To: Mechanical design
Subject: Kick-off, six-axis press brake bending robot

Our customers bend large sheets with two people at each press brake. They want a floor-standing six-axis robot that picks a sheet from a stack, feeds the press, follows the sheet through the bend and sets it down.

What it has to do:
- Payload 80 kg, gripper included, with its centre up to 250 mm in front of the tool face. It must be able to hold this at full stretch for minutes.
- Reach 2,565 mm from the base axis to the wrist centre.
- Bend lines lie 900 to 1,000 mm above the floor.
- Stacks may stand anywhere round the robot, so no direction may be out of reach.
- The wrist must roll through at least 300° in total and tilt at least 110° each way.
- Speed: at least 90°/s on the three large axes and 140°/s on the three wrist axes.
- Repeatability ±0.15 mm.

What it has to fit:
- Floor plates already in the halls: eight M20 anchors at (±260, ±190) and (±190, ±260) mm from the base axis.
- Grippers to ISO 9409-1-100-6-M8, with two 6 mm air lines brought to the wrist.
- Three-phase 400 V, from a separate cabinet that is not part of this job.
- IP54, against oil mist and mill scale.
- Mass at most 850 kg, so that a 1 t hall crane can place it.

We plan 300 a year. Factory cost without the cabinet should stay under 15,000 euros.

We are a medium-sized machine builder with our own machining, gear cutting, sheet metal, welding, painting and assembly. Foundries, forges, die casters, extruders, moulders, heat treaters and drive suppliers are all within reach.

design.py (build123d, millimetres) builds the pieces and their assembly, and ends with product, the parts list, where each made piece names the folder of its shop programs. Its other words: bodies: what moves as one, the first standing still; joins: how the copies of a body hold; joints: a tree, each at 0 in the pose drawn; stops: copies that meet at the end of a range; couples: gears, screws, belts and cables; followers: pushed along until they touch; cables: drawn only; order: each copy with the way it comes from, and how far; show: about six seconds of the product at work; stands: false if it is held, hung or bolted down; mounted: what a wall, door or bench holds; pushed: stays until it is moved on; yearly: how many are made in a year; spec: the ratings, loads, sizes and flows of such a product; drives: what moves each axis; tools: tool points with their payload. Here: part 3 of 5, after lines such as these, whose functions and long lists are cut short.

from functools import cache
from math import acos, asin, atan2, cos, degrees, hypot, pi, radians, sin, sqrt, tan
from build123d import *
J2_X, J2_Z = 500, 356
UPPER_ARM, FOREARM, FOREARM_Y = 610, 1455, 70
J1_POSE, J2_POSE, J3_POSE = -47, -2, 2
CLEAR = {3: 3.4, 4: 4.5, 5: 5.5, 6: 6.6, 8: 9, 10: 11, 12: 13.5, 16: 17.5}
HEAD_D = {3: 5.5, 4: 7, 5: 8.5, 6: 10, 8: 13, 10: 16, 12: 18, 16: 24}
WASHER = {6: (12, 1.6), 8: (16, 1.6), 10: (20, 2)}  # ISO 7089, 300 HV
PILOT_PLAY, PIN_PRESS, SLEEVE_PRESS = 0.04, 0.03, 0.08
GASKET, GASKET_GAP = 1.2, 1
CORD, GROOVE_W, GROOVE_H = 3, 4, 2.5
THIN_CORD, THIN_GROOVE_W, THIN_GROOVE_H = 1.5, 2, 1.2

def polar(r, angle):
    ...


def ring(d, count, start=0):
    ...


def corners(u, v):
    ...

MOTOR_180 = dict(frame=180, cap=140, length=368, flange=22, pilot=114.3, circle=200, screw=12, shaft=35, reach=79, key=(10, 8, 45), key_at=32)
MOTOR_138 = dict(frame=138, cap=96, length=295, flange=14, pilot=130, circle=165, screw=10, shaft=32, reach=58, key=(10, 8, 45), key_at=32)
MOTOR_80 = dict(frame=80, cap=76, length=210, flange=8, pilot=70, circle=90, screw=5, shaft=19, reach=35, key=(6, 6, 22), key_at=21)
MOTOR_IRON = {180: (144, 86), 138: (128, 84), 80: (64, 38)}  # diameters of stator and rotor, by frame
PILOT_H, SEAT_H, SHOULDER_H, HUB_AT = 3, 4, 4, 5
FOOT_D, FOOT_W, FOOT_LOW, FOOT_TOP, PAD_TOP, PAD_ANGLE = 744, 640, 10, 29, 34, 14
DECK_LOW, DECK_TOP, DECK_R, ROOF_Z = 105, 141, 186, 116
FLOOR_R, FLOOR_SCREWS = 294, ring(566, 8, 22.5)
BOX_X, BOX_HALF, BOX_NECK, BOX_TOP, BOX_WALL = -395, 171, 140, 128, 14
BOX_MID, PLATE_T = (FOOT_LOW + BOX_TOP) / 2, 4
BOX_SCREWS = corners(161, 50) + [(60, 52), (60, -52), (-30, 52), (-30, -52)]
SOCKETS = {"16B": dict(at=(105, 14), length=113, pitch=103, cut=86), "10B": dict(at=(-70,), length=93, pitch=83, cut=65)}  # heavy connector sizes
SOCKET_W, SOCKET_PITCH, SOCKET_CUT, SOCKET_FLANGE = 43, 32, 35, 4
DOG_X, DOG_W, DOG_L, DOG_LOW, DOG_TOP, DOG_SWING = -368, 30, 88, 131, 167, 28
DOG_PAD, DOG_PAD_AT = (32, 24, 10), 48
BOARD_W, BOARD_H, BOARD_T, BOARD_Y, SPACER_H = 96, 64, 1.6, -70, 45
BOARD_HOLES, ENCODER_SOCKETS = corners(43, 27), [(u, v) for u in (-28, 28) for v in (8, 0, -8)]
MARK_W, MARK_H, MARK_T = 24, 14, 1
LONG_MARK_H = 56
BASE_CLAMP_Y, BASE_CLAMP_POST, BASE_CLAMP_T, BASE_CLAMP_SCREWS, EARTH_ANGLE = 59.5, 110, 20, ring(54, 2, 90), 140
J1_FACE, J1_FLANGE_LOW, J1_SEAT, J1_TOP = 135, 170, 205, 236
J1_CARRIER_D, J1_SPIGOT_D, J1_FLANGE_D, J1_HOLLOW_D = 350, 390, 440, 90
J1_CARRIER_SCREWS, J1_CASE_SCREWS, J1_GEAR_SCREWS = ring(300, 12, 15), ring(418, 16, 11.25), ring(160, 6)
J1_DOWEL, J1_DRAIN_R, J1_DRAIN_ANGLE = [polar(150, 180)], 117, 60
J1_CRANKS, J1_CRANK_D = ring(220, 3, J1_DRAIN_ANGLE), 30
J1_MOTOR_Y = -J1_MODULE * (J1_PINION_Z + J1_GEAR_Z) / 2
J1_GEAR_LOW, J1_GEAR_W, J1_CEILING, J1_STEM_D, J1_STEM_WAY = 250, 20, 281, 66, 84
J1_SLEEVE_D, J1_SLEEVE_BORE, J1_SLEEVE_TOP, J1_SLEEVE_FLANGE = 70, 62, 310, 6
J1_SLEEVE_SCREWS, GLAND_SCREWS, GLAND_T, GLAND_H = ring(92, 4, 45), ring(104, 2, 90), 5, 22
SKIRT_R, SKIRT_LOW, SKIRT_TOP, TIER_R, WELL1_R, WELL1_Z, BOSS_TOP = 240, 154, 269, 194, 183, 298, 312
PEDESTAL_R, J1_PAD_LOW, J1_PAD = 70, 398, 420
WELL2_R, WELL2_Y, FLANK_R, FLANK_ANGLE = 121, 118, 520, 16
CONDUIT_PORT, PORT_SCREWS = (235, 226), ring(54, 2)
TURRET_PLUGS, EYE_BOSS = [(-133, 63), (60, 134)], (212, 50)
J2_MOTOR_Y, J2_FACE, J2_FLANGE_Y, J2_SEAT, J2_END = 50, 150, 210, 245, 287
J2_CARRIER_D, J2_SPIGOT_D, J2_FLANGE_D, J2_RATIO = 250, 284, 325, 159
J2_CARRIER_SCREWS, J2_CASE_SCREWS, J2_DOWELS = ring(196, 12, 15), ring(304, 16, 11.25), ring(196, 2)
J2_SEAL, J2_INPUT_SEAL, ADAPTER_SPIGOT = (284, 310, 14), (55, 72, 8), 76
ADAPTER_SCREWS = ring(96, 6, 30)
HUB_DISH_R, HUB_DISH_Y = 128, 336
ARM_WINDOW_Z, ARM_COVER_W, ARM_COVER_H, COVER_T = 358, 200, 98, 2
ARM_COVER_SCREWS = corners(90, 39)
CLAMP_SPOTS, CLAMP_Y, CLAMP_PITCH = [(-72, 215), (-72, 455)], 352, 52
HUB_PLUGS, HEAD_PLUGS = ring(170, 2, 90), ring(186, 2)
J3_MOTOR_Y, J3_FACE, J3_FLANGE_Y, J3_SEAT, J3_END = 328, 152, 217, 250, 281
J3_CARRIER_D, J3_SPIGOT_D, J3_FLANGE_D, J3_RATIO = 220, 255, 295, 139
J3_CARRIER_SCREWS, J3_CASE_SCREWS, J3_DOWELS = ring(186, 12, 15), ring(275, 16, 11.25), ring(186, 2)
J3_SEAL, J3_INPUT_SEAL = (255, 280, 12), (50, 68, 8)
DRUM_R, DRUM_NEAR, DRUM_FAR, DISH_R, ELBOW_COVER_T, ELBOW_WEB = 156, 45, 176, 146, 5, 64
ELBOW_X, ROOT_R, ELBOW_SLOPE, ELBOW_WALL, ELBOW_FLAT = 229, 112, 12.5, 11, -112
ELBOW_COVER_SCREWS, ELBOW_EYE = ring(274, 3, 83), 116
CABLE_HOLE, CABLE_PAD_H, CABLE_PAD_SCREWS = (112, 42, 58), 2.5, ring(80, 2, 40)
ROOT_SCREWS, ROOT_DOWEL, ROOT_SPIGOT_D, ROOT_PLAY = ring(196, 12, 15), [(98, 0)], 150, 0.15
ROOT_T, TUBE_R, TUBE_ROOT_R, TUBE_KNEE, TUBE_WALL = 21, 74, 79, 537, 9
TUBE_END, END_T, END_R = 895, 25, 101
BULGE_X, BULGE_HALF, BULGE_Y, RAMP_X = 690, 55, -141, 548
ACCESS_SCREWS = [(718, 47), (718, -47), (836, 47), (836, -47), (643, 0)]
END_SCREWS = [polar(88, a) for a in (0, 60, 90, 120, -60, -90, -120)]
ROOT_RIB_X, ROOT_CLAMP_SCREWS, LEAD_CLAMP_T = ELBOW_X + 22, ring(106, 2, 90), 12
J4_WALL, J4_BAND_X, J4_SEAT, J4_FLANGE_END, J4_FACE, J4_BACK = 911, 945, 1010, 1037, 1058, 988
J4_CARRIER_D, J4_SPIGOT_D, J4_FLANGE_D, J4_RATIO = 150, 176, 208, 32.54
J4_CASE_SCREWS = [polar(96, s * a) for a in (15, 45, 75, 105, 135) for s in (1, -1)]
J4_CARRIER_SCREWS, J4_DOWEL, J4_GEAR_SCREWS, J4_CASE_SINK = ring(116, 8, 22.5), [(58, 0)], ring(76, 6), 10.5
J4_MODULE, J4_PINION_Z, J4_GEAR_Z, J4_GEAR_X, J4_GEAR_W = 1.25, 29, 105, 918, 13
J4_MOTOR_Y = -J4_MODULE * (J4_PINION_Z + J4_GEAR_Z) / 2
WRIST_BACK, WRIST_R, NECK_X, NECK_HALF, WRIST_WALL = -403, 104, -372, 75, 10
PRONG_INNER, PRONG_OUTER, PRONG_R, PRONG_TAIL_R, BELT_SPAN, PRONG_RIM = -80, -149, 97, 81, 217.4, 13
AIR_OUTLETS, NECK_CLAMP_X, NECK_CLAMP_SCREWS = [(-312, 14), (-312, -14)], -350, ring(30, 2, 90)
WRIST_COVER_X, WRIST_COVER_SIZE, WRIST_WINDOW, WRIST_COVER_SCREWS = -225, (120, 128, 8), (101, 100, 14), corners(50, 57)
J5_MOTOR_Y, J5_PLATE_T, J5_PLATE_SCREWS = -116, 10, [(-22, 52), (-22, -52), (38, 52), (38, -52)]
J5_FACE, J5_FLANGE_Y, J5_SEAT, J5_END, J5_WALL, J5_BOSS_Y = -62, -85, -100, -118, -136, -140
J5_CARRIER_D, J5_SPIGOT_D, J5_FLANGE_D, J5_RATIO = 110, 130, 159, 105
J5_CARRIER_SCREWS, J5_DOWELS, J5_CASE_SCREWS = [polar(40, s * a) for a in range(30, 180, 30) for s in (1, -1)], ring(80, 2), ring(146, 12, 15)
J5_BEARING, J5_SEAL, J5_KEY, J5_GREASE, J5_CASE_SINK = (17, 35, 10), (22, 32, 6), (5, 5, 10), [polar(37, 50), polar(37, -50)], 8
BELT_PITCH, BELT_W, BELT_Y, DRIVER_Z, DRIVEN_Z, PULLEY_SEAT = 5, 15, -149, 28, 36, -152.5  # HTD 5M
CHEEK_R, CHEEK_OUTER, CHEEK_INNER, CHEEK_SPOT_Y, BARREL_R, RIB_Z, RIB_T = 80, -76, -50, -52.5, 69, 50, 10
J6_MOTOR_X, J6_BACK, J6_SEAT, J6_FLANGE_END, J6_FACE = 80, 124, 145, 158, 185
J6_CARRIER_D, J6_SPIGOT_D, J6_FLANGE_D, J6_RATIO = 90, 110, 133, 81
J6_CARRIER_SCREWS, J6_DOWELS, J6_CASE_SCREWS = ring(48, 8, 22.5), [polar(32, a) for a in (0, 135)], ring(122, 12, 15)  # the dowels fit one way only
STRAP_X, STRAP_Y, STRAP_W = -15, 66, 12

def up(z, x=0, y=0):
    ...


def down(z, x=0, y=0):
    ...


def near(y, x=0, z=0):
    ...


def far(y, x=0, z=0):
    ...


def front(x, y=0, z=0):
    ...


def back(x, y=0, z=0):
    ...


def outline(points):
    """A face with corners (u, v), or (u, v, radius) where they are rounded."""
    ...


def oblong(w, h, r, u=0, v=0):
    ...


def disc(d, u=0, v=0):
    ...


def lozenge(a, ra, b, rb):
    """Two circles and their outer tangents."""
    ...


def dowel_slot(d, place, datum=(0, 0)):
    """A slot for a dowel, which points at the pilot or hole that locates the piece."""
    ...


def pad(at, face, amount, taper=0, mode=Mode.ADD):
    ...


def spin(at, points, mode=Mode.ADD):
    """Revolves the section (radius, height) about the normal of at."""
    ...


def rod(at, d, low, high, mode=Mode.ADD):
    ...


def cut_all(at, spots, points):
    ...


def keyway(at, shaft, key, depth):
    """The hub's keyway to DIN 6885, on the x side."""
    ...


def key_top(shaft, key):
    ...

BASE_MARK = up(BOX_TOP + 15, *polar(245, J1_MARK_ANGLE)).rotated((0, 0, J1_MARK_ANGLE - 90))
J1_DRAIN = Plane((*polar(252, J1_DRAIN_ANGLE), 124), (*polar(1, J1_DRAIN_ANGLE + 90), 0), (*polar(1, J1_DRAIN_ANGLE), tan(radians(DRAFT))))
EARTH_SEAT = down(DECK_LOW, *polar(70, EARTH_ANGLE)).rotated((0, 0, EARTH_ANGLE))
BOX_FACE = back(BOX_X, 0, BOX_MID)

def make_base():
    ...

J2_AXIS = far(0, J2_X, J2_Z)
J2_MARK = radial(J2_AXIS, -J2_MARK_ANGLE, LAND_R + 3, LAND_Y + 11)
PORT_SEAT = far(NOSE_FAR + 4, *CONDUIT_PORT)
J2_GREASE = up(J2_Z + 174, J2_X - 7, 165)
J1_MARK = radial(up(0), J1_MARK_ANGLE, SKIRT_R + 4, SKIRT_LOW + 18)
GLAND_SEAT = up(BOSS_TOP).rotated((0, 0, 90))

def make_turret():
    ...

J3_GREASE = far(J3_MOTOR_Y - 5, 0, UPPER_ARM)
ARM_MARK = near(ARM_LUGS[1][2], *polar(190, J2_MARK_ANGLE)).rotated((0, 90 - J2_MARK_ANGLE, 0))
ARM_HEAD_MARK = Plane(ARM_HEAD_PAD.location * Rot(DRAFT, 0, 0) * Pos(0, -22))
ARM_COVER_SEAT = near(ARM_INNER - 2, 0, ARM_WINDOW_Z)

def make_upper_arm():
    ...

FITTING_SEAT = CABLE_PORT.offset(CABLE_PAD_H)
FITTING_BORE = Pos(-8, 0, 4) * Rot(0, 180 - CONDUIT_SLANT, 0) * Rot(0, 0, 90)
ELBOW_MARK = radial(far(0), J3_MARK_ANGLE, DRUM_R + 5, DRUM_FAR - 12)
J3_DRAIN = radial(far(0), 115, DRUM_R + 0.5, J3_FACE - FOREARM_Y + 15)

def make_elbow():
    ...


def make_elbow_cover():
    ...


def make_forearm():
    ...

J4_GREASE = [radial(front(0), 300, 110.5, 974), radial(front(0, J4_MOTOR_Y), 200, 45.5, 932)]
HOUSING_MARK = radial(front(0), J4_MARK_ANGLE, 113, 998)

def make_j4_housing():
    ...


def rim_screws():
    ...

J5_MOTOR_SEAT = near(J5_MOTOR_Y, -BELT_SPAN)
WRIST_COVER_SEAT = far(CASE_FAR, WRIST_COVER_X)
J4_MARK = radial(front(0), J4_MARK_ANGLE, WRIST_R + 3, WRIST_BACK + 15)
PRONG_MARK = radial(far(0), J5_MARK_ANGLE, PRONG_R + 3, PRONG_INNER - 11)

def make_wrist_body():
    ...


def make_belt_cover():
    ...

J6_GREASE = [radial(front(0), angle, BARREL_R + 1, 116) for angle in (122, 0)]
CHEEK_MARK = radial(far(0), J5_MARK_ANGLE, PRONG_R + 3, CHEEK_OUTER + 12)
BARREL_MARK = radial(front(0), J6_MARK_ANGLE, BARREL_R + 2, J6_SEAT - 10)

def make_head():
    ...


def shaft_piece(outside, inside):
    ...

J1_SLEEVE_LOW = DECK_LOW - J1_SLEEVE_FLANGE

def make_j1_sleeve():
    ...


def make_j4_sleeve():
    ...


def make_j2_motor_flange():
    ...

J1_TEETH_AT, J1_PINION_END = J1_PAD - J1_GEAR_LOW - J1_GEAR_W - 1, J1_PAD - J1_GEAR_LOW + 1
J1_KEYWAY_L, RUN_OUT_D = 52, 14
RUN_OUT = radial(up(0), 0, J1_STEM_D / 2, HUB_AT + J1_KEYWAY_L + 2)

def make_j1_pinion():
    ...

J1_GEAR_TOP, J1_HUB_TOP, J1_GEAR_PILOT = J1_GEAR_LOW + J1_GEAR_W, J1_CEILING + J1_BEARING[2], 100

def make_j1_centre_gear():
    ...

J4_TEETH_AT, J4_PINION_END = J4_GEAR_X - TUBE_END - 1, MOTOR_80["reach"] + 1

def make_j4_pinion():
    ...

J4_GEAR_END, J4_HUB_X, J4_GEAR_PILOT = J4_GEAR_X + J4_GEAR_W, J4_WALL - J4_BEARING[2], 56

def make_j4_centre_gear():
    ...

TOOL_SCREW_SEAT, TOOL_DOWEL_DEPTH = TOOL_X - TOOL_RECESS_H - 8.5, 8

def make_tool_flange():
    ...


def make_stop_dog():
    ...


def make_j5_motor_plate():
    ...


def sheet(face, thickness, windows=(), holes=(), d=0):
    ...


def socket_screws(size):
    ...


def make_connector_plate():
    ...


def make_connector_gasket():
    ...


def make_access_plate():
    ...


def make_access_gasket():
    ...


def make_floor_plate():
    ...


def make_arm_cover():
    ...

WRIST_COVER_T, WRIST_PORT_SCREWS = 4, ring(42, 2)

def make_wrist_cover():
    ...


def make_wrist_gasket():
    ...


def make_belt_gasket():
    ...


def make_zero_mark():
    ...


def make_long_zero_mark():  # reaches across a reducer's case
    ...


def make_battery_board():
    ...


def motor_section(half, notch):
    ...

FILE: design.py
def motor_plugs(motor):
    """Where the power lead and the encoder lead leave the motor, and the way that they point."""
    f, length = motor["frame"], motor["length"]
    if f > 100:
        return [Vector(0.21 * f, f / 2 + 20, -0.53 * length), Vector(0.2 * f, motor["cap"] / 2 + 18, -0.93 * length)], Vector(1, 0, 0)
    return [Vector(side * 13, f / 2 + 5, -0.8 * length) for side in (1, -1)], Vector(0, 0, -1)

def motor_inside(motor):
    (stator, rotor), length = MOTOR_IRON[motor["frame"]], motor["length"]
    return dict(bore=stator, gap=rotor, front=motor["flange"] + 12, stack=round(0.6 * length), wall=round(0.68 * length), brake=round(0.82 * length), cap=round(0.86 * length))


def make_motor_housing(motor):
    f, length, inside = motor["frame"], motor["length"], motor_inside(motor)
    notch = motor["circle"] / sqrt(8) - HEAD_D[motor["screw"]] / 2 - 2
    with BuildPart() as housing:
        pad(down(0), oblong(f, f, 0.13 * f), motor["flange"])
        rod(up(0), motor["pilot"] - PILOT_PLAY, 0, PILOT_H)
        pad(down(0), motor_section(f / 2, notch), 0.73 * length)
        pad(down(0), motor_section(f / 2 - 2, notch - 1), 0.75 * length)
        with BuildSketch(down(-0.75 * length)):
            add(motor_section(f / 2, notch))
            Rectangle(f + 2, 0.84 * f if f > 150 else f + 2, mode=Mode.INTERSECT)
        extrude(amount=0.14 * length, dir=(0, 0, -1))
        cap = motor["cap"]
        loft([down(z) * oblong(w, w, 0.125 * f) for z, w in ((-0.88 * length, cap), (-length + 0.07 * f, cap), (-length, 0.8 * cap))], ruled=True)
        plugs, way = motor_plugs(motor)
        for spot, d in zip(plugs, (30, 26) if f > 100 else ()):
            rod(far(0, spot.X - 42, spot.Z), d, 0.3 * f, spot.Y)
            rod(front(spot.X, spot.Y, spot.Z), d - 0.5, -57, 0)
        for spot in plugs if f < 100 else ():
            pad(up(spot.Z, spot.X, spot.Y - 1), oblong(18, 12, 2), 30)
        for u, v in corners(notch + 10, notch + 10) if f < 100 else ():  # the screws' channels run on through the cap
            pad(down(-0.8 * length), oblong(20, 20, 0, u, v), length, mode=Mode.SUBTRACT)
        shaft = motor["shaft"] + 5.1
        spin(down(0), [(0, -PILOT_H), (shaft / 2, -PILOT_H), (shaft / 2, inside["front"]), (inside["bore"] / 2, inside["front"]), (inside["bore"] / 2, inside["stack"]),
                       (shaft / 2, inside["stack"]), (shaft / 2, inside["wall"]), (0.34 * f, inside["wall"]), (0.34 * f, inside["brake"]), (0.24 * f, inside["brake"]), (0.24 * f, length - 6), (0, length - 6)], Mode.SUBTRACT)
        cut_all(up(0), ring(motor["circle"], 4, 45), [(0, 0), (CLEAR[motor["screw"]] / 2, 0), (CLEAR[motor["screw"]] / 2, -motor["flange"]), (0, -motor["flange"])])
    return housing.part


def tube_part(outer, inner, low, high):
    with BuildPart() as part:
        spin(up(0), [(inner / 2, low), (outer / 2, low), (outer / 2, high), (inner / 2, high)])
    return part.part


def make_stator(motor):
    inside = motor_inside(motor)
    return tube_part(inside["bore"], inside["gap"] + 1.6, 6 - inside["stack"], -inside["front"] - 6)


def make_brake(motor):
    inside = motor_inside(motor)
    return tube_part(0.68 * motor["frame"], motor["shaft"] + 5.4, 4 - inside["brake"], -inside["wall"])


def make_encoder(motor):
    return tube_part(0.48 * motor["frame"], 9.4, 10 - motor["length"], -motor_inside(motor)["cap"])


def key_outline(key):
    return lozenge((0, (key[0] - key[2]) / 2), key[0] / 2, (0, (key[2] - key[0]) / 2), key[0] / 2)


def key_seat(shaft, key, z):
    return front(key_top(shaft, key) - key[1], 0, z)


def end_screw(motor):
    return 12 if motor["shaft"] > 30 else 6


def make_rotor(motor):
    inside, r = motor_inside(motor), motor["shaft"] / 2
    with BuildPart() as rotor:
        spin(down(0), [(0, -motor["reach"]), (r - 1, -motor["reach"]), (r - 0.005, 1 - motor["reach"]), (r - 0.005, -SHOULDER_H), (r + 2.5, -SHOULDER_H), (r + 2.5, inside["front"] + 10), (inside["gap"] / 2, inside["front"] + 10),
                       (inside["gap"] / 2, inside["stack"] - 0.05), (r + 2.5, inside["stack"] - 0.05), (r + 2.5, inside["brake"] - 4), (4.5, inside["brake"] - 4), (4.5, motor["length"] - 14), (0, motor["length"] - 14)])
        pad(key_seat(motor["shaft"], motor["key"], motor["key_at"]), key_outline(motor["key"]), 10, mode=Mode.SUBTRACT)
        rod(up(motor["reach"]), end_screw(motor), -2.6 * end_screw(motor), 0, Mode.SUBTRACT)
    return rotor.part


def make_key(key):  # DIN 6885 A
    with BuildPart() as part:
        pad(up(0), key_outline(key), key[1])
    return part.part


# Bought cycloidal reducers, about z, with the sizes along their joint's axis.

REDUCERS = {
    "J1": dict(face=J1_FACE, flange=J1_FLANGE_LOW, seat=J1_SEAT, end=J1_TOP, nose=9, carrier=J1_CARRIER_D, spigot=J1_SPIGOT_D, front=J1_SPIGOT_D, outer=J1_FLANGE_D, hollow=J1_HOLLOW_D,
               case=(J1_CASE_SCREWS, 12), output=(J1_CARRIER_SCREWS, 16), dowels=(J1_DOWEL, 10)),
    "J2": dict(face=J2_FACE, flange=J2_FLANGE_Y, seat=J2_SEAT, end=J2_END, nose=11, carrier=J2_CARRIER_D, spigot=J2_SPIGOT_D, front=J2_SPIGOT_D, outer=J2_FLANGE_D, hollow=42,
               case=(J2_CASE_SCREWS, 12), output=(J2_CARRIER_SCREWS, 16), dowels=(J2_DOWELS, 10)),
    "J3": dict(face=J3_FACE, flange=J3_FLANGE_Y, seat=J3_SEAT, end=J3_END, nose=11, carrier=J3_CARRIER_D, spigot=J3_SPIGOT_D, front=J3_SPIGOT_D, outer=J3_FLANGE_D, hollow=52,
               case=(J3_CASE_SCREWS, 12), output=(J3_CARRIER_SCREWS, 12), dowels=(J3_DOWELS, 10)),
    "J4": dict(face=J4_FACE, flange=J4_FLANGE_END, seat=J4_SEAT, end=J4_BACK, nose=9, carrier=J4_CARRIER_D, spigot=J4_SPIGOT_D, front=198, outer=J4_FLANGE_D, hollow=60,
               case=(J4_CASE_SCREWS, 8), output=(J4_CARRIER_SCREWS, 8), dowels=(J4_DOWEL, 8)),
    "J5": dict(face=J5_FACE, flange=J5_FLANGE_Y, seat=J5_SEAT, end=J5_END, nose=6, carrier=J5_CARRIER_D, spigot=J5_SPIGOT_D, front=J5_SPIGOT_D, outer=J5_FLANGE_D, hollow=22,
               case=(J5_CASE_SCREWS, 6), output=(J5_CARRIER_SCREWS, 8), dowels=(J5_DOWELS, 8)),
    "J6": dict(face=J6_FACE, flange=J6_FLANGE_END, seat=J6_SEAT, end=J6_BACK, nose=5, carrier=J6_CARRIER_D, spigot=J6_SPIGOT_D, front=J6_SPIGOT_D, outer=J6_FLANGE_D, hollow=16,
               case=(J6_CASE_SCREWS, 5), output=(J6_CARRIER_SCREWS, 8), dowels=(J6_DOWELS, 8)),
}
INNER_RING, J4_BOLT_SEAT, DOWEL_HOLE = {"J1": 262, "J2": 160}, J4_BACK + 10, 15
J2_DISCS_Y = 230
SHAFT_GEARS = {  # input gears that a motor's shaft carries: motor, hub, teeth's diameter, and end from the motor's flange
    "J2": (MOTOR_180, J2_INPUT_SEAL[0], 40, 185), "J3": (MOTOR_138, J3_INPUT_SEAL[0], 44, 124), "J6": (MOTOR_80, 30, 14, 73)}
CASE_THREADS = {"J4": 22, "J5": J5_FLANGE_Y - J5_SEAT}


def inward(unit):
    return 1 if unit["end"] > unit["face"] else -1


def middle(unit):
    return (unit["face"] + unit["end"]) / 2


def ring_at(unit):
    return unit["seat"] + 8 * inward(unit)


def face_ring(unit):
    return unit["carrier"] - 15


def make_reducer_case(joint):
    u = REDUCERS[joint]
    s, mid, hole, spigot = inward(u), middle(u), u["carrier"] / 2 + 0.03, (u["spigot"] - PILOT_PLAY) / 2
    nose, groove = u["face"] + s * u["nose"], u["spigot"] / 2 - GROOVE_H
    with BuildPart() as case:
        spin(up(0), [(hole, nose), (u["front"] / 2 - 1, nose), (u["front"] / 2, nose + 2 * s), (u["front"] / 2, u["flange"]), (u["outer"] / 2, u["flange"]), (u["outer"] / 2, u["seat"]), (spigot, u["seat"]),
                     (spigot, ring_at(u) - s * GROOVE_W / 2), (groove, ring_at(u) - s * GROOVE_W / 2), (groove, ring_at(u) + s * GROOVE_W / 2), (spigot, ring_at(u) + s * GROOVE_W / 2),
                     (spigot, u["end"] - s), (spigot - 1, u["end"]), (hole, u["end"]), (hole, mid + s * 8.03), (hole + 4, mid + s * 8.03), (hole + 4, mid - s * 8.03), (hole, mid - s * 8.03)])
        spots, d = u["case"]
        r, stop = (d / 2, u["seat"] + CASE_THREADS[joint]) if joint in CASE_THREADS else (CLEAR[d] / 2, u["flange"])
        cut_all(up(0), spots, [(0, u["seat"]), (r, u["seat"]), (r, stop), (0, stop)])
        if joint == "J2":  # here the case is the output; the cycloid discs that drive it, which lie clear round the input gear, are drawn as part of it
            spin(up(0), [(u["hollow"] / 2, J2_DISCS_Y), (hole + 1, J2_DISCS_Y), (hole + 1, u["end"]), (u["hollow"] / 2, u["end"])])
    return case.part


def make_reducer_carrier(joint):
    u = REDUCERS[joint]
    s, mid, r, hole = inward(u), middle(u), (u["carrier"] - PILOT_PLAY) / 2, u["hollow"] / 2 + 0.03
    groove, shut, end = face_ring(u) / 2, 0 if joint in ("J1", "J2", "J4") else 8, J2_DISCS_Y - 1 if joint == "J2" else u["end"]
    with BuildPart() as carrier:
        bearing = [] if joint in SHAFT_GEARS else [(hole, mid + s * 4.03), (hole + 3, mid + s * 4.03), (hole + 3, mid - s * 4.03), (hole, mid - s * 4.03)]
        centre = [(hole, u["face"] + s * shut), (0, u["face"] + s * shut), (0, u["face"])] if shut else [(hole, u["face"])]
        spin(up(0), [(groove, u["face"]), (groove, u["face"] + s * GROOVE_H), (groove + GROOVE_W, u["face"] + s * GROOVE_H), (groove + GROOVE_W, u["face"]), (r - 0.5, u["face"]), (r, u["face"] + s * 0.5), (r, mid - s * 8),
                     (r + 4, mid - s * 8), (r + 4, mid + s * 8), (r, mid + s * 8), (r, end), (hole, end), *bearing, *centre])
        spots, d = u["output"]
        if joint == "J4":
            cut_all(up(0), spots, [(0, u["face"]), (CLEAR[d] / 2, u["face"]), (CLEAR[d] / 2, J4_BOLT_SEAT), (7, J4_BOLT_SEAT), (7, u["end"]), (0, u["end"])])
        else:
            cut_all(up(u["face"]), spots, [(0, 0), (d / 2, 0), (d / 2, s * 2.2 * d), (0, s * 2.2 * d)])
        if joint in INNER_RING:  # a second O-ring keeps the grease of the open centre from the screw holes
            inner = INNER_RING[joint] / 2
            spin(up(u["face"]), [(inner, 0), (inner + GROOVE_W, 0), (inner + GROOVE_W, GROOVE_H), (inner, GROOVE_H)], Mode.SUBTRACT)
        if joint == "J1":  # the grease passes through the crankshafts' bearings to the drain
            cut_all(up(0), J1_CRANKS, [(0, u["face"]), (J1_CRANK_D / 2, u["face"]), (J1_CRANK_D / 2, u["end"]), (0, u["end"])])
        spots, d = u["dowels"]
        for place in spots:  # the pilot centres the link and the dowels only clock it, in slots that are symmetric to the pilot within 0.02
            pad(up(u["face"]), dowel_slot(d, place), s * DOWEL_HOLE, mode=Mode.SUBTRACT)
    return carrier.part


def make_reducer_input(joint):
    """The input gear that is sold with the reducer: a hub for a centre gear, a stub for a pulley, or a sleeve that is bolted onto a motor's shaft."""
    u = REDUCERS[joint]
    r, mid = u["hollow"] / 2, middle(u)
    collar = [(r, mid - 4), (r + 3, mid - 4), (r + 3, mid + 4), (r, mid + 4)]
    with BuildPart() as gear:
        if joint == "J1":
            pilot = (J1_GEAR_PILOT - PILOT_PLAY) / 2
            spin(up(0), [(38, J1_FACE + 15), (r, J1_FACE + 15), *collar, (r, J1_TOP + 2), (92, J1_TOP + 2), (92, J1_GEAR_LOW), (pilot, J1_GEAR_LOW), (pilot, J1_GEAR_LOW + 5), (38, J1_GEAR_LOW + 5)])
            cut_all(down(J1_GEAR_LOW), J1_GEAR_SCREWS, [(0, 0), (4, 0), (4, 12), (0, 12)])
        elif joint == "J4":
            pilot = (J4_GEAR_PILOT - PILOT_PLAY) / 2
            spin(up(0), [(21.5, J4_GEAR_END - 3), (pilot, J4_GEAR_END - 3), (pilot, J4_GEAR_END), (44, J4_GEAR_END), (44, J4_GEAR_END + 10), (r, J4_GEAR_END + 10), *collar, (r, J4_FACE - 12), (21.5, J4_FACE - 12)])
            cut_all(up(J4_GEAR_END), J4_GEAR_SCREWS, [(0, 0), (2.5, 0), (2.5, 10), (0, 10)])
        elif joint == "J5":
            stub, shoulder = J5_BEARING[0] / 2, J5_BOSS_Y + J5_BEARING[2]
            spin(up(0), [(0, J5_STUB_END), (stub - 0.005, J5_STUB_END), (stub - 0.005, J5_BOSS_Y), (stub + 0.005, J5_BOSS_Y), (stub + 0.005, shoulder), (r - 0.5, shoulder), (r, shoulder + 1), *collar, (r, J5_FACE - 10), (0, J5_FACE - 10)])
            pad(key_seat(J5_BEARING[0], J5_KEY, J5_KEY_Y), key_outline(J5_KEY), 10, mode=Mode.SUBTRACT)
            rod(up(J5_STUB_END), 6, 0, J5_STUB_THREAD, Mode.SUBTRACT)
        else:  # counted from the motor's flange; the draw bolt pulls it against the shaft's end
            motor, hub, teeth, end = SHAFT_GEARS[joint]
            reach, hole = motor["reach"], CLEAR[end_screw(motor)]
            shaft_piece([(hub - 2, HUB_AT), (hub, HUB_AT + 1), (hub, reach + 2), (teeth, reach + 6), (teeth, end - 1), (teeth - 2, end)], [(motor["shaft"], HUB_AT), (motor["shaft"], reach), (hole, reach), (hole, end)])
            keyway(down(HUB_AT), motor["shaft"], motor["key"], reach - HUB_AT)
    return gear.part


J5_STUB_END, J5_STUB_THREAD, J5_KEY_Y = PULLEY_SEAT + 1, 16, PULLEY_SEAT + 6.5


# Bought bearings, seals, pulleys and fittings

def make_bearing_ring(size, outer):
    d, big, width = size
    wall, race = (big - d) / 6, (big + d) / 4
    with BuildPart() as part:
        if outer:
            spin(up(0), [(big / 2, 0), (big / 2, width), (big / 2 - wall, width), (big / 2 - wall, 0.7 * width), (race, 0.7 * width), (race, 0.3 * width), (big / 2 - wall, 0.3 * width), (big / 2 - wall, 0)])
        else:
            spin(up(0), [(d / 2, 0), (d / 2 + wall, 0), (d / 2 + wall, 0.15 * width), (race + wall / 3, 0.15 * width), (race + wall / 3, 0.3 * width - 0.02), (race - 0.02, 0.3 * width - 0.02), (race - 0.02, 0.7 * width + 0.02),
                         (race + wall / 3, 0.7 * width + 0.02), (race + wall / 3, 0.85 * width), (d / 2 + wall, 0.85 * width), (d / 2 + wall, width), (d / 2, width)])
    return part.part


def make_lip_seal(size):  # form A
    d, big, width = size
    with BuildPart() as seal:
        spin(up(0), [(big / 2 + 0.02, 0), (big / 2 + 0.02, width), (big / 2 - 2, width), (big / 2 - 2, 2), (d / 2 + 2.5, 2), (d / 2 + 2.5, 0.8 * width), (d / 2 - 0.3, 0.65 * width), (d / 2 + 0.8, 0.4 * width), (d / 2 + 0.8, 0)])
    return seal.part


def make_o_ring(d, cord=CORD):
    with BuildPart() as part:
        Torus((d + cord) / 2, cord / 2)
    return part.part


def make_sealing_cap():  # set in retaining compound
    r = (RUN_OUT_D - PILOT_PLAY) / 2
    with BuildPart() as cap:
        spin(up(0), [(0, -7), (r - 1, -7), (r, -6), (r, -2), (r - 1, -2), (r - 1, -6), (0, -6)])
    return cap.part


def pulley_d(teeth):
    return teeth * BELT_PITCH / pi - 1.14


def make_pulley(teeth, shaft, key, hub, flanged):
    """z = 0 is the belt's middle, and the hub reaches down to its shoulder at -hub. The belt slides off the pulley that has no flanges."""
    r, seat = pulley_d(teeth) / 2, BELT_Y - PULLEY_SEAT
    with BuildPart() as pulley:
        rod(up(0), 2 * r, -8, 8)
        cut_all(up(0), ring(2 * r - 1.2, teeth), [(0, -8), (1.55, -8), (1.55, 8), (0, 8)])
        for low in (8, -9) if flanged else ():
            rod(up(0), 2 * r + 6, low, low + 1)
        rod(up(0), shaft + (12 if flanged else 5), -hub, -7)
        rod(up(0), shaft, -hub, 9, Mode.SUBTRACT)
        keyway(up(9), shaft, key, 9 + hub)
        rod(up(0), 27, seat, 9, Mode.SUBTRACT)
    return pulley.part


def make_belt():  # drawn without its 119 teeth
    loop = lambda grow: lozenge((-BELT_SPAN, 0), pulley_d(DRIVER_Z) / 2 + grow, (0, 0), pulley_d(DRIVEN_Z) / 2 + grow)
    with BuildPart() as belt:
        pad(up(-BELT_W / 2), loop(1.7), BELT_W)
        pad(up(-BELT_W / 2), loop(0), BELT_W, mode=Mode.SUBTRACT)
    return belt.part


def make_socket(size):  # drawn in one with the flange gasket that it is sold with
    s = SOCKETS[size]
    with BuildPart() as socket:
        sheet(oblong(SOCKET_W, s["length"], 4), SOCKET_FLANGE, holes=corners(SOCKET_PITCH / 2, s["pitch"] / 2), d=CLEAR[4])
        pad(up(0), oblong(SOCKET_W, s["length"] - 20, 5), 29)
        pad(up(8), oblong(SOCKET_CUT, s["cut"] - 4, 3), 22, mode=Mode.SUBTRACT)
        pad(up(-14), oblong(SOCKET_CUT - 3, s["cut"] - 9, 2), 40)
        cut_all(up(26), [(u, 9.5 * (k - (s["cut"] // 11 - 1) / 2)) for u in (-8, 0, 8) for k in range(s["cut"] // 11)], [(0, 0), (2, 0), (2, -10), (0, -10)])
        for side in (1, -1):  # locking levers
            for u in (-SOCKET_W / 2 - 3, SOCKET_W / 2):
                pad(front(u), lozenge((side * (s["length"] / 2 - 28), 14), 8, (side * (s["length"] / 2 + 4), 30), 5), 3)
            rod(front(0, side * (s["length"] / 2 + 4), 30), 9, -SOCKET_W / 2, SOCKET_W / 2)
    return socket.part


def make_air_fitting():  # drawn in one with the sealing ring under its hexagon
    with BuildPart() as fitting:
        extrude(Face(Wire.make_polygon(ring(22, 6))), amount=6)
        rod(up(0), 16, 6, 16)
        rod(up(0), 10, -16, 0)
        rod(up(0), 6, -16, 16, Mode.SUBTRACT)
    return fitting.part


def make_fine_nut():  # ISO 8673 M10 x 1
    with BuildPart() as nut:
        extrude(Face(Wire.make_polygon(ring(16 / cos(radians(30)), 6))), amount=8.4)
        rod(up(0), 10, 0, 8.4, Mode.SUBTRACT)
    return nut.part


EARTH_LUG_T, LOCK_WASHER_T = 1, 0.7


def make_lock_washer():  # DIN 6798 A 6.4, drawn pressed flat and without its teeth
    return tube_part(11, 6.4, 0, LOCK_WASHER_T)


def make_earth_lug():  # DIN 46234
    with BuildPart() as lug:
        sheet(lozenge((0, 0), 5.5, (12, 0), 3), EARTH_LUG_T, holes=[(0, 0)], d=6.5)
        rod(front(0, 0, 3.2), 6, 10, 18)
        rod(front(0, 0, 3.2), 3.6, 10, 18, Mode.SUBTRACT)
    return lug.part


def make_conduit_fitting(d, pitch, screw):
    with BuildPart() as fitting:
        sheet(disc(pitch + 12), 4, holes=ring(pitch, 2), d=CLEAR[screw])
        spin(up(0), [(0, 4), (d / 2 + 4, 4), (d / 2 + 4, 24), (d / 2 + 2, 28), (0, 28)])
        rod(up(0), d, 0, 28, Mode.SUBTRACT)
    return fitting.part


CONDUIT_D, WRIST_CONDUIT_D, CLAMP_H = 34, 18, 21


BRANCH_AT, BRANCH_D = 40, 20
BRANCH_WAY = Pos(0, BRANCH_AT, CLAMP_H) * Rot(45, 0, 0)


def conduit_holder():
    sheet(oblong(CLAMP_PITCH + 14, 26, 5), 6, holes=ring(CLAMP_PITCH, 2), d=CLEAR[6])
    pad(near(13), outline([(-20.5, 1), (20.5, 1), (20.5, 2 * CLAMP_H, 18), (-20.5, 2 * CLAMP_H, 18)]), 26)


def make_conduit_clamp():
    with BuildPart() as clamp:
        conduit_holder()
        rod(near(14, 0, CLAMP_H), CONDUIT_D + 0.5, 0, 28, Mode.SUBTRACT)
    return clamp.part


def make_conduit_branch():  # holds the two lengths of conduit and lets out the leads of J3; its two halves are drawn as one
    with BuildPart() as branch:
        conduit_holder()
        rod(far(0, 0, CLAMP_H), CONDUIT_D + 6, 0, BRANCH_AT + 20)
        rod(Plane(BRANCH_WAY), BRANCH_D + 6, 0, 46)
        rod(far(0, 0, CLAMP_H), CONDUIT_D + 0.5, -14, BRANCH_AT + 20, Mode.SUBTRACT)
        rod(Plane(BRANCH_WAY), BRANCH_D, 0, 46, Mode.SUBTRACT)
    return branch.part


# The leads that go up the arm: diameter, place in the bundle, and place across the elbow's throat
BUNDLE_R = 10.5
ARM_LEADS = {"J3 power": (11, (0, 0), 0), "J3 encoder": (5, polar(BUNDLE_R, 180), 0), "J4 power": (7, polar(BUNDLE_R, 220), -19), "J4 encoder": (5, polar(BUNDLE_R, 140), -12),
             "J5 power": (7, polar(BUNDLE_R, 260), -6), "J5 encoder": (5, polar(BUNDLE_R, 100), 0), "J6 power": (7, polar(BUNDLE_R, 300), 6), "J6 encoder": (5, polar(BUNDLE_R, 60), 12),
             "air 1": (6, polar(BUNDLE_R, 340), 18), "air 2": (6, polar(BUNDLE_R, 20), 24)}
TURRET_LEADS = {"J1 power": (13, (19, 9)), "J1 encoder": (5, (-21, 12)), "J2 power": (13, (19, -9)), "J2 encoder": (5, (-21, -12))}
LEADS = {**ARM_LEADS, **TURRET_LEADS}
FOREARM_LEADS = [name for name in ARM_LEADS if "J3" not in name]
WRIST_LEADS = [name for name in FOREARM_LEADS if "J4" not in name]
NECK_FLOOR = NECK_HALF - WRIST_WALL


def lead_holes(names, length):
    for d, place, *_ in (LEADS[name] for name in names):
        pad(up(0), disc(d, *place), length, mode=Mode.SUBTRACT)


# Gland and clamps are split; their two halves and their rubber insert are drawn as one
def make_cable_gland():
    with BuildPart() as gland:
        sheet(oblong(84, 118, 20), GLAND_T, holes=GLAND_SCREWS, d=CLEAR[5])
        rod(up(0), 74, 0, GLAND_H)
        lead_holes(LEADS, GLAND_H)
    return gland.part


def make_cable_clamp():
    with BuildPart() as clamp:
        sheet(oblong(66, 70, 8), BASE_CLAMP_T, holes=BASE_CLAMP_SCREWS, d=CLEAR[5])
        lead_holes(LEADS, BASE_CLAMP_T)
    return clamp.part


def make_forearm_clamp():
    with BuildPart() as clamp:
        sheet(outline([(0, 74, 8), (-30, 0, 20), (0, -74, 8), (30, 0, 20)]), LEAD_CLAMP_T, holes=ROOT_CLAMP_SCREWS, d=CLEAR[5])
        lead_holes(FOREARM_LEADS, LEAD_CLAMP_T)
    return clamp.part


def make_wrist_clamp():
    with BuildPart() as clamp:
        sheet(outline([(-22, -NECK_FLOOR), (22, -NECK_FLOOR), (22, 20, 8), (-22, 20, 8)]), LEAD_CLAMP_T)
        lead_holes(WRIST_LEADS, LEAD_CLAMP_T)
        for _, x in NECK_CLAMP_SCREWS:
            rod(far(-NECK_FLOOR, x, LEAD_CLAMP_T / 2), 5, 0, 12, Mode.SUBTRACT)
    return clamp.part


def make_sleeve_bush():  # keeps the leads off the steel
    r = (J1_SLEEVE_BORE + PILOT_PLAY) / 2
    with BuildPart() as bush:
        spin(up(0), [(r + 4, -3), (r + 4, 0), (r, 0), (r, 19), (r - 1, 20), (r - 2.5, 20), (r - 2.5, -3, 2.5)])
    return bush.part


def make_elbow_fitting():
    with BuildPart() as fitting:
        rod(Plane(FITTING_BORE), CONDUIT_D + 7, -48, 30)
        pad(up(0), oblong(200, 200, 0), -60, mode=Mode.SUBTRACT)
        for spot in CABLE_PAD_SCREWS:
            sheet(lozenge((0, 0), CABLE_HOLE[2] / 2 + 4, spot, 7), 4, holes=[spot], d=CLEAR[5])
        rod(Plane(FITTING_BORE), CONDUIT_D + 1, -48, 40, Mode.SUBTRACT)
    return fitting.part


def make_conduit_strap():
    frame = MOTOR_80["frame"]
    with BuildPart() as strap:
        sheet(oblong(frame + 3, frame + 3, 1.5), STRAP_W, [oblong(frame, frame, 0)])
        sheet(outline([(frame / 2 + 1, -13), (STRAP_Y + 13, -13, 12), (STRAP_Y + 13, 13, 12), (frame / 2 + 1, 13)]), STRAP_W, holes=[(STRAP_Y, 0)], d=WRIST_CONDUIT_D)
    return strap.part


def make_buffer(size):
    d, height, stud = size
    with BuildPart() as buffer:
        spin(up(0), [(0, -1.5 * stud), (stud / 2, -1.5 * stud), (stud / 2, 0), (d / 2, 0), (d / 2, height, 4), (0, height)])
    return buffer.part


def make_stop_pad():
    with BuildPart() as block:
        pad(up(0), oblong(*DOG_PAD[:2], 2), DOG_PAD[2])
    return block.part


def make_spacer(d, height):
    with BuildPart() as spacer:
        extrude(Face(Wire.make_polygon(ring({3: 5.5, 5: 8}[d] / cos(radians(30)), 6))), amount=height)
        rod(up(0), d, -PLATE_T, 0)
        rod(up(height), d, -2 * d - 2, 0, Mode.SUBTRACT)
    return spacer.part


def headed(d, length, head, height, key, shoulder=None):
    with BuildPart() as screw:
        neck = [(d / 2, -shoulder[1]), (shoulder[0] / 2, -shoulder[1]), (shoulder[0] / 2, 0)] if shoulder else [(d / 2, 0)]
        spin(up(0), [(0, -length), (d / 2 - 0.5, -length), (d / 2, 0.5 - length), *neck, (head / 2, 0), (head / 2, 0.9 * height), (head / 2 - 0.1 * height, height), (0, height)])
        pad(up(height), Face(Wire.make_polygon(ring(key / cos(radians(30)), 6))), -0.55 * height, mode=Mode.SUBTRACT)
    return screw.part


def make_cap_screw(d, length):  # ISO 4762
    return headed(d, length, HEAD_D[d], d, {3: 2.5, 4: 3, 5: 4, 6: 5, 8: 6, 10: 8, 12: 10, 16: 14}[d])


def make_washer_screw(d, length):  # a cap screw with a captive washer, whose underside is z = 0
    outer, thickness = WASHER[d]
    with BuildPart() as screw:
        add(Pos(0, 0, thickness) * make_cap_screw(d, length))
        rod(up(0), outer, 0, thickness)
    return screw.part


def make_button_screw(d, length):  # ISO 7380
    with BuildPart() as screw:
        spin(up(0), [(0, -length), (d / 2 - 0.5, -length), (d / 2, 0.5 - length), (d / 2, 0), (0.95 * d, 0), (0.95 * d, 0.08 * d), (0.8 * d, 0.3 * d), (0.4 * d, 0.55 * d), (0, 0.55 * d)])
        pad(up(0.55 * d), Face(Wire.make_polygon(ring(0.7 * d, 6))), -0.3 * d, mode=Mode.SUBTRACT)
    return screw.part


def make_dowel(d, length):
    with BuildPart() as pin:
        spin(up(0), [(0, 0), (d / 2 - 1, 0), (d / 2, 1), (d / 2, length - 1), (d / 2 - 1, length), (0, length)])
    return pin.part


# Where the links stand

BASE = Rot(0, 0, -J1_POSE)
TURRET = Location()
ARM = Pos(J2_X, 0, J2_Z) * Rot(0, J2_POSE, 0)
FORE = ARM * Pos(0, FOREARM_Y, UPPER_ARM) * Rot(0, J3_POSE, 0)
WRIST = FORE * Pos(FOREARM, 0, 0)


def on(link, at, spots=((0, 0),)):
    return [link * at.location * Pos(*spot) for spot in spots]


def seat(link, at):
    return link * at.location


PLATE_BACK = BOX_FACE.offset(GASKET_GAP)
PLATE_FRONT = PLATE_BACK.offset(PLATE_T)
BOARD_SEAT = front(BOX_X - GASKET_GAP + SPACER_H, BOARD_Y, BOX_MID)
ELBOW_COVER_SEAT = near(DRUM_NEAR + ELBOW_COVER_T)
BELT_COVER_SEAT = near(PRONG_OUTER - GASKET_GAP)
WRIST_COVER_TOP = WRIST_COVER_SEAT.offset(GASKET_GAP + WRIST_COVER_T)
POST_SEAT = front(BOX_X - GASKET_GAP, BASE_CLAMP_Y, BOX_MID)
BASE_CLAMP_SEAT, ROOT_CLAMP_SEAT, NECK_CLAMP_SEAT = POST_SEAT.offset(BASE_CLAMP_POST), front(ROOT_RIB_X - LEAD_CLAMP_T), front(NECK_CLAMP_X - LEAD_CLAMP_T / 2)

MOTORS = {  # size, place of the housing, turn of the rotor in it
    "J1": (MOTOR_180, seat(TURRET, down(J1_PAD, 0, J1_MOTOR_Y)), -90),
    "J2": (MOTOR_180, seat(TURRET, J2_AXIS.offset(J2_MOTOR_Y)), 0),
    "J3": (MOTOR_138, seat(ARM, near(J3_MOTOR_Y, 0, UPPER_ARM)) * Rot(0, 0, 180), 180),
    "J4": (MOTOR_80, seat(FORE, front(TUBE_END, J4_MOTOR_Y)) * Rot(0, 0, 90), -90),
    "J5": (MOTOR_80, seat(WRIST, J5_MOTOR_SEAT) * Rot(0, 0, 90), 0),
    "J6": (MOTOR_80, seat(WRIST, front(J6_MOTOR_X)) * Rot(0, 0, -90), 90),
}
HOUSING = {joint: place for joint, (_, place, _) in MOTORS.items()}
ROTOR = {joint: place * Rot(0, 0, turn) for joint, (_, place, turn) in MOTORS.items()}
KEY = {joint: seat(ROTOR[joint], key_seat(m["shaft"], m["key"], m["key_at"])) for joint, (m, _, _) in MOTORS.items()}
CASE = {"J1": TURRET, "J2": seat(ARM, far(0)), "J3": seat(ARM, far(0, 0, UPPER_ARM)), "J4": seat(FORE, front(0)), "J5": seat(WRIST, far(0)), "J6": seat(WRIST, front(0))}
CARRIER = {**CASE, "J1": BASE, "J2": seat(TURRET, J2_AXIS), "J3": seat(FORE, far(-FOREARM_Y))}
INPUT = {**CASE, **{joint: ROTOR[joint] for joint in SHAFT_GEARS}}
MARKS = [("Base", BASE, BASE_MARK), ("Turret", TURRET, J1_MARK), ("Turret", TURRET, J2_MARK), ("Upper arm", ARM, ARM_MARK), ("Upper arm", ARM, ARM_HEAD_MARK), ("Elbow", FORE, ELBOW_MARK),
         ("Wrist body", WRIST, J4_MARK), ("Wrist body", WRIST, PRONG_MARK), ("Head", WRIST, CHEEK_MARK)]
LONG_MARKS = [(piece, link, Plane(at.location * Pos(0, (LONG_MARK_H - MARK_H) / 2))) for piece, link, at in (("J4 housing", FORE, HOUSING_MARK), ("Head", WRIST, BARREL_MARK))]
PLUGS = {  # grease goes in on one side of a reducer, and the old grease comes out on the other
    "base": on(BASE, J1_DRAIN), "turret": on(TURRET, up(WELL1_Z), TURRET_PLUGS) + on(TURRET, J2_GREASE), "upper arm": on(ARM, far(HUB_DISH_Y), HUB_PLUGS) + on(ARM, J3_GREASE, HEAD_PLUGS),
    "elbow": on(FORE, J3_DRAIN), "J4 housing": [seat(FORE, port) for port in J4_GREASE], "head": [seat(WRIST, port) for port in J6_GREASE]}


def motor_screws(joint):
    motor = MOTORS[joint][0]
    return on(HOUSING[joint], down(-motor["flange"]), ring(motor["circle"], 4, 45))


# Each set of screws: its size and its places. Cap screws are of class 12.9; those that carry the aluminium links are of class 10.9, with a captive hardened
# washer that keeps the pressure on the casting at 150 MPa. All but the covers' screws and the earth screw are set in a medium thread locker,
# which also seals the plugs, the air fittings and the holes that reach the grease; it is not listed as a join
SCREWS = {
    "J1 case": ("M12x55", on(TURRET, down(J1_FLANGE_LOW), J1_CASE_SCREWS)),
    "J1 carrier": ("M16x60", on(BASE, down(DECK_LOW), J1_CARRIER_SCREWS)),
    "J2 carrier": ("M16x60", on(TURRET, near(WELL2_Y, J2_X, J2_Z), J2_CARRIER_SCREWS)),

    "J1 pinion": ("M12x120", on(ROTOR["J1"], up(J1_PINION_END))),
    "J2 input": ("M12x130", on(ROTOR["J2"], up(SHAFT_GEARS["J2"][3]))),
    "J3 input": ("M12x90", on(ROTOR["J3"], up(SHAFT_GEARS["J3"][3]))),
    "J6 input": ("M6x50", on(ROTOR["J6"], up(SHAFT_GEARS["J6"][3]))),
    "J2 case": ("M12x55", on(ARM, near(J2_FLANGE_Y), J2_CASE_SCREWS)),
    "J3 case": ("M12x50", on(ARM, near(J3_FLANGE_Y, 0, UPPER_ARM), J3_CASE_SCREWS)),
    "J3 carrier": ("M12x40", on(FORE, near(ELBOW_WEB), J3_CARRIER_SCREWS)),
    "J1 motor": ("M12x40", motor_screws("J1")),
    "J2 motor": ("M12x40", motor_screws("J2")),
    "forearm root": ("and washer M10x40", on(FORE, front(ELBOW_X + ROOT_T), ROOT_SCREWS)),
    "J3 motor": ("M10x30", motor_screws("J3")),
    "J4 case": ("and washer M8x120", on(FORE, back(TUBE_END + J4_CASE_SINK), J4_CASE_SCREWS)),
    "J4 carrier": ("M8x80", on(FORE, back(J4_BOLT_SEAT), J4_CARRIER_SCREWS)),
    "J2 flange": ("M8x70", on(TURRET, near(J2_MOTOR_Y + SEAT_H + 9, J2_X, J2_Z), ADAPTER_SCREWS)),
    "forearm end": ("and washer M8x45", on(FORE, back(TUBE_END - END_T), END_SCREWS)),
    "J1 gear": ("M8x30", on(TURRET, up(J1_GEAR_TOP), J1_GEAR_SCREWS)),
    "J5 carrier": ("and washer M8x25", on(WRIST, far(CHEEK_SPOT_Y), J5_CARRIER_SCREWS)),
    "tool flange": ("M8x20", on(WRIST, front(TOOL_SCREW_SEAT), J6_CARRIER_SCREWS)),
    "J5 case": ("and washer M6x40", on(WRIST, near(J5_WALL + J5_CASE_SINK), J5_CASE_SCREWS)),
    "J5 plate": ("M6x20", on(WRIST, J5_MOTOR_SEAT.offset(J5_PLATE_T), J5_PLATE_SCREWS)),
    "J1 sleeve": ("M6x16", on(BASE, down(J1_SLEEVE_LOW), J1_SLEEVE_SCREWS)),
    "clamps": ("M6x16", [p for x, z in CLAMP_SPOTS for p in on(ARM, far(CLAMP_Y + 6, x, z), ring(CLAMP_PITCH, 2))]),
    "earth": ("M6x12", on(BASE, EARTH_SEAT.offset(EARTH_LUG_T + LOCK_WASHER_T))),
    "J4 pinion": ("M6x16", on(ROTOR["J4"], up(J4_PINION_END + 2))),
    "J5 driver": ("M6x16", on(WRIST, near(PULLEY_SEAT - 2, -BELT_SPAN))),
    "J5 driven": ("M6x16", on(WRIST, near(PULLEY_SEAT - 2))),
    "base clamp": ("M5x30", on(BASE, BASE_CLAMP_SEAT.offset(BASE_CLAMP_T), BASE_CLAMP_SCREWS)),
    "J6 case": ("M5x25", on(WRIST, front(J6_FLANGE_END), J6_CASE_SCREWS)),
    "forearm clamp": ("M5x20", on(FORE, back(ROOT_RIB_X - LEAD_CLAMP_T), ROOT_CLAMP_SCREWS)),
    "J4 gear": ("M5x20", on(FORE, back(J4_GEAR_X), J4_GEAR_SCREWS)),
    "J4 motor": ("M5x16", motor_screws("J4")),
    "J5 motor": ("M5x16", motor_screws("J5")),
    "J6 motor": ("M5x16", motor_screws("J6")),
    "J5 grease": ("M5x12", on(WRIST, near(J5_WALL), J5_GREASE)),
    "gland": ("M5x12", on(TURRET, GLAND_SEAT.offset(GLAND_T), GLAND_SCREWS)),
    "turret port": ("M5x12", on(TURRET, PORT_SEAT.offset(4), PORT_SCREWS)),
    "elbow port": ("M5x12", on(FORE, FITTING_SEAT.offset(4), CABLE_PAD_SCREWS)),
    "belt cover": ("M4x12", on(WRIST, BELT_COVER_SEAT.offset(4), rim_screws())),
    "sockets": ("M4x8", on(BASE, PLATE_FRONT.offset(SOCKET_FLANGE), socket_screws("16B") + socket_screws("10B"))),
    "wrist port": ("M4x8", on(WRIST, WRIST_COVER_TOP.offset(4), WRIST_PORT_SCREWS)),
    "board": ("M3x8", on(BASE, BOARD_SEAT.offset(BOARD_T), BOARD_HOLES)),
    "wrist clamp": ("button M5x20", on(WRIST, down(-NECK_HALF, NECK_CLAMP_X), NECK_CLAMP_SCREWS)),
    "connector plate": ("button M5x14", on(BASE, PLATE_FRONT, BOX_SCREWS)),
    "elbow cover": ("button M5x14", on(FORE, ELBOW_COVER_SEAT.offset(ELBOW_COVER_T), ELBOW_COVER_SCREWS)),
    "arm cover": ("button M5x10", on(ARM, ARM_COVER_SEAT.offset(COVER_T), ARM_COVER_SCREWS)),
    "floor plate": ("button M5x10", on(BASE, down(FOOT_LOW - COVER_T), FLOOR_SCREWS)),
    "access plate": ("button M4x10", on(FORE, near(BULGE_Y - GASKET_GAP - COVER_T), ACCESS_SCREWS)),
    "wrist cover": ("button M4x10", on(WRIST, WRIST_COVER_TOP, WRIST_COVER_SCREWS)),
}


def screws_of(size):
    d, length = map(int, size.split("M")[1].split("x"))
    screw = (make_button_screw if "button" in size else make_washer_screw if "washer" in size else make_cap_screw)(d, length)
    return [place * screw for kind, places in SCREWS.values() if kind == size for place in places]


def screws(*sets):
    """The copies' names of some sets of screws."""
    names, count = [], {}
    for key, (size, places) in SCREWS.items():
        first = count.get(size, 0)
        count[size] = first + len(places)
        names += [f"Screw {size}-{first + k + 1}" for k in range(len(places)) if key in sets]
    return names


def plugs_in(*pieces):
    owners = [piece for piece, places in PLUGS.items() for _ in places]
    return [f"Grease plug-{n + 1}" for n, owner in enumerate(owners) if owner in pieces]


def copies(piece, places):
    return [place * piece for place in places]


if __name__ == "__main__":
    of_size = lambda places, motor: [places[j] for j in MOTORS if MOTORS[j][0] is motor]
    case_ring = lambda j: CASE[j] * Pos(0, 0, ring_at(REDUCERS[j])) * make_o_ring(REDUCERS[j]["spigot"] - 2 * GROOVE_H)
    face_seat = lambda j: CARRIER[j] * Pos(0, 0, REDUCERS[j]["face"] + inward(REDUCERS[j]) * (GROOVE_H - CORD / 2))
    carrier_ring = lambda j: face_seat(j) * make_o_ring(face_ring(REDUCERS[j]) + 1)
    j3_seal_y = J3_FLANGE_Y - FOREARM_Y - 18
    output_dowels = on(FORE, front(J4_FACE - 10), J4_DOWEL) + on(WRIST, far(J5_FACE - 11), J5_DOWELS) + on(WRIST, front(J6_FACE + TOOL_DOWEL_DEPTH - 22), J6_DOWELS)
    assembly = Compound(children=[
        BASE * make_base(),  # Base-1
        TURRET * make_turret(),  # Turret-1
        ARM * make_upper_arm(),  # Upper arm-1
        FORE * make_elbow(),  # Elbow-1
        seat(FORE, ELBOW_COVER_SEAT) * make_elbow_cover(),  # Elbow cover-1
        FORE * make_forearm(),  # Forearm-1
        FORE * make_j4_housing(),  # J4 housing-1
        WRIST * make_wrist_body(),  # Wrist body-1
        seat(WRIST, BELT_COVER_SEAT) * make_belt_cover(),  # Belt cover-1
        WRIST * make_head(),  # Head-1
        CARRIER["J6"] * make_tool_flange(),  # Tool flange-1
        BASE * make_j1_sleeve(),  # J1 sleeve-1
        CARRIER["J4"] * make_j4_sleeve(),  # J4 sleeve-1
        CARRIER["J2"] * make_j2_motor_flange(),  # J2 motor flange-1
        ROTOR["J1"] * make_j1_pinion(),  # J1 pinion-1
        INPUT["J1"] * make_j1_centre_gear(),  # J1 centre gear-1
        ROTOR["J4"] * make_j4_pinion(),  # J4 pinion-1
        INPUT["J4"] * make_j4_centre_gear(),  # J4 centre gear-1
        seat(BASE, up(DOG_LOW, DOG_X)) * make_stop_dog(),  # Stop dog-1
        seat(WRIST, J5_MOTOR_SEAT) * make_j5_motor_plate(),  # J5 motor plate-1
        seat(BASE, PLATE_BACK) * make_connector_plate(),  # Connector plate-1
        seat(BASE, BOX_FACE) * make_connector_gasket(),  # Connector gasket-1
        seat(BASE, down(FOOT_LOW)) * make_floor_plate(),  # Floor plate-1
        seat(FORE, near(BULGE_Y - GASKET_GAP)) * make_access_plate(),  # Access plate-1
        seat(FORE, near(BULGE_Y)) * make_access_gasket(),  # Access gasket-1
        seat(ARM, ARM_COVER_SEAT) * make_arm_cover(),  # Arm cover-1
        seat(WRIST, WRIST_COVER_SEAT.offset(GASKET_GAP)) * make_wrist_cover(),  # Wrist cover-1
        seat(WRIST, WRIST_COVER_SEAT) * make_wrist_gasket(),  # Wrist gasket-1
        seat(WRIST, near(PRONG_OUTER)) * make_belt_gasket(),  # Belt gasket-1
        *copies(make_zero_mark(), [seat(link, at) for _, link, at in MARKS]),  # Zero mark
        *copies(make_long_zero_mark(), [seat(link, at) for _, link, at in LONG_MARKS]),  # Long zero mark
        seat(BASE, BOARD_SEAT) * make_battery_board(),  # Battery board-1
        *copies(make_motor_housing(MOTOR_180), of_size(HOUSING, MOTOR_180)),  # Motor 180 housing
        *copies(make_stator(MOTOR_180), of_size(HOUSING, MOTOR_180)),  # Motor 180 stator
        *copies(make_brake(MOTOR_180), of_size(HOUSING, MOTOR_180)),  # Motor 180 brake
        *copies(make_encoder(MOTOR_180), of_size(HOUSING, MOTOR_180)),  # Motor 180 encoder
        *copies(make_rotor(MOTOR_180), of_size(ROTOR, MOTOR_180)),  # Motor 180 rotor
        *copies(make_key(MOTOR_180["key"]), of_size(KEY, MOTOR_180) + of_size(KEY, MOTOR_138)),  # Key 10x8
        HOUSING["J3"] * make_motor_housing(MOTOR_138),  # Motor 138 housing-1
        HOUSING["J3"] * make_stator(MOTOR_138),  # Motor 138 stator-1
        HOUSING["J3"] * make_brake(MOTOR_138),  # Motor 138 brake-1
        HOUSING["J3"] * make_encoder(MOTOR_138),  # Motor 138 encoder-1
        ROTOR["J3"] * make_rotor(MOTOR_138),  # Motor 138 rotor-1
        *copies(make_motor_housing(MOTOR_80), of_size(HOUSING, MOTOR_80)),  # Motor 80 housing
        *copies(make_stator(MOTOR_80), of_size(HOUSING, MOTOR_80)),  # Motor 80 stator
        *copies(make_brake(MOTOR_80), of_size(HOUSING, MOTOR_80)),  # Motor 80 brake
        *copies(make_encoder(MOTOR_80), of_size(HOUSING, MOTOR_80)),  # Motor 80 encoder
        *copies(make_rotor(MOTOR_80), of_size(ROTOR, MOTOR_80)),  # Motor 80 rotor
        *copies(make_key(MOTOR_80["key"]), of_size(KEY, MOTOR_80)),  # Key 6x6
        CASE["J1"] * make_reducer_case("J1"),  # J1 reducer case-1
        CARRIER["J1"] * make_reducer_carrier("J1"),  # J1 reducer carrier-1
        INPUT["J1"] * make_reducer_input("J1"),  # J1 reducer input-1
        CASE["J2"] * make_reducer_case("J2"),  # J2 reducer case-1
        CARRIER["J2"] * make_reducer_carrier("J2"),  # J2 reducer carrier-1
        INPUT["J2"] * make_reducer_input("J2"),  # J2 reducer input-1
        CASE["J3"] * make_reducer_case("J3"),  # J3 reducer case-1
        CARRIER["J3"] * make_reducer_carrier("J3"),  # J3 reducer carrier-1
        INPUT["J3"] * make_reducer_input("J3"),  # J3 reducer input-1
        CASE["J4"] * make_reducer_case("J4"),  # J4 reducer case-1
        CARRIER["J4"] * make_reducer_carrier("J4"),  # J4 reducer carrier-1
        INPUT["J4"] * make_reducer_input("J4"),  # J4 reducer input-1
        CASE["J5"] * make_reducer_case("J5"),  # J5 reducer case-1
        CARRIER["J5"] * make_reducer_carrier("J5"),  # J5 reducer carrier-1
        INPUT["J5"] * make_reducer_input("J5"),  # J5 reducer input-1
        CASE["J6"] * make_reducer_case("J6"),  # J6 reducer case-1
        CARRIER["J6"] * make_reducer_carrier("J6"),  # J6 reducer carrier-1
        INPUT["J6"] * make_reducer_input("J6"),  # J6 reducer input-1
        case_ring("J1"),  # O-ring 385-1
        case_ring("J2"),  # O-ring 279-1
        case_ring("J3"),  # O-ring 250-1
        case_ring("J4"),  # O-ring 171-1
        case_ring("J5"),  # O-ring 125-1
        case_ring("J6"),  # O-ring 105-1
        carrier_ring("J1"),  # O-ring 336-1
        carrier_ring("J2"),  # O-ring 236-1
        carrier_ring("J3"),  # O-ring 206-1
        carrier_ring("J4"),  # O-ring 136-1
        carrier_ring("J5"),  # O-ring 96-1
        *copies(make_o_ring(ADAPTER_SPIGOT), [face_seat("J6"), seat(TURRET, J2_AXIS.offset(WELL2_Y + GROOVE_H / 2))]),  # O-ring 76
        face_seat("J1") * make_o_ring(INNER_RING["J1"] + 1),  # O-ring 263-1
        face_seat("J2") * make_o_ring(INNER_RING["J2"] + 1),  # O-ring 161-1
        seat(BASE, up(DECK_LOW + GROOVE_H / 2)) * make_o_ring(J1_SLEEVE_D),  # O-ring 70-1
        *copies(make_o_ring(MOTOR_80["pilot"], THIN_CORD), [HOUSING[j] * Pos(0, 0, THIN_GROOVE_H / 2) for j in ("J4", "J6")]),  # Motor O-ring
        seat(ROTOR["J1"], RUN_OUT) * make_sealing_cap(),  # Sealing cap-1
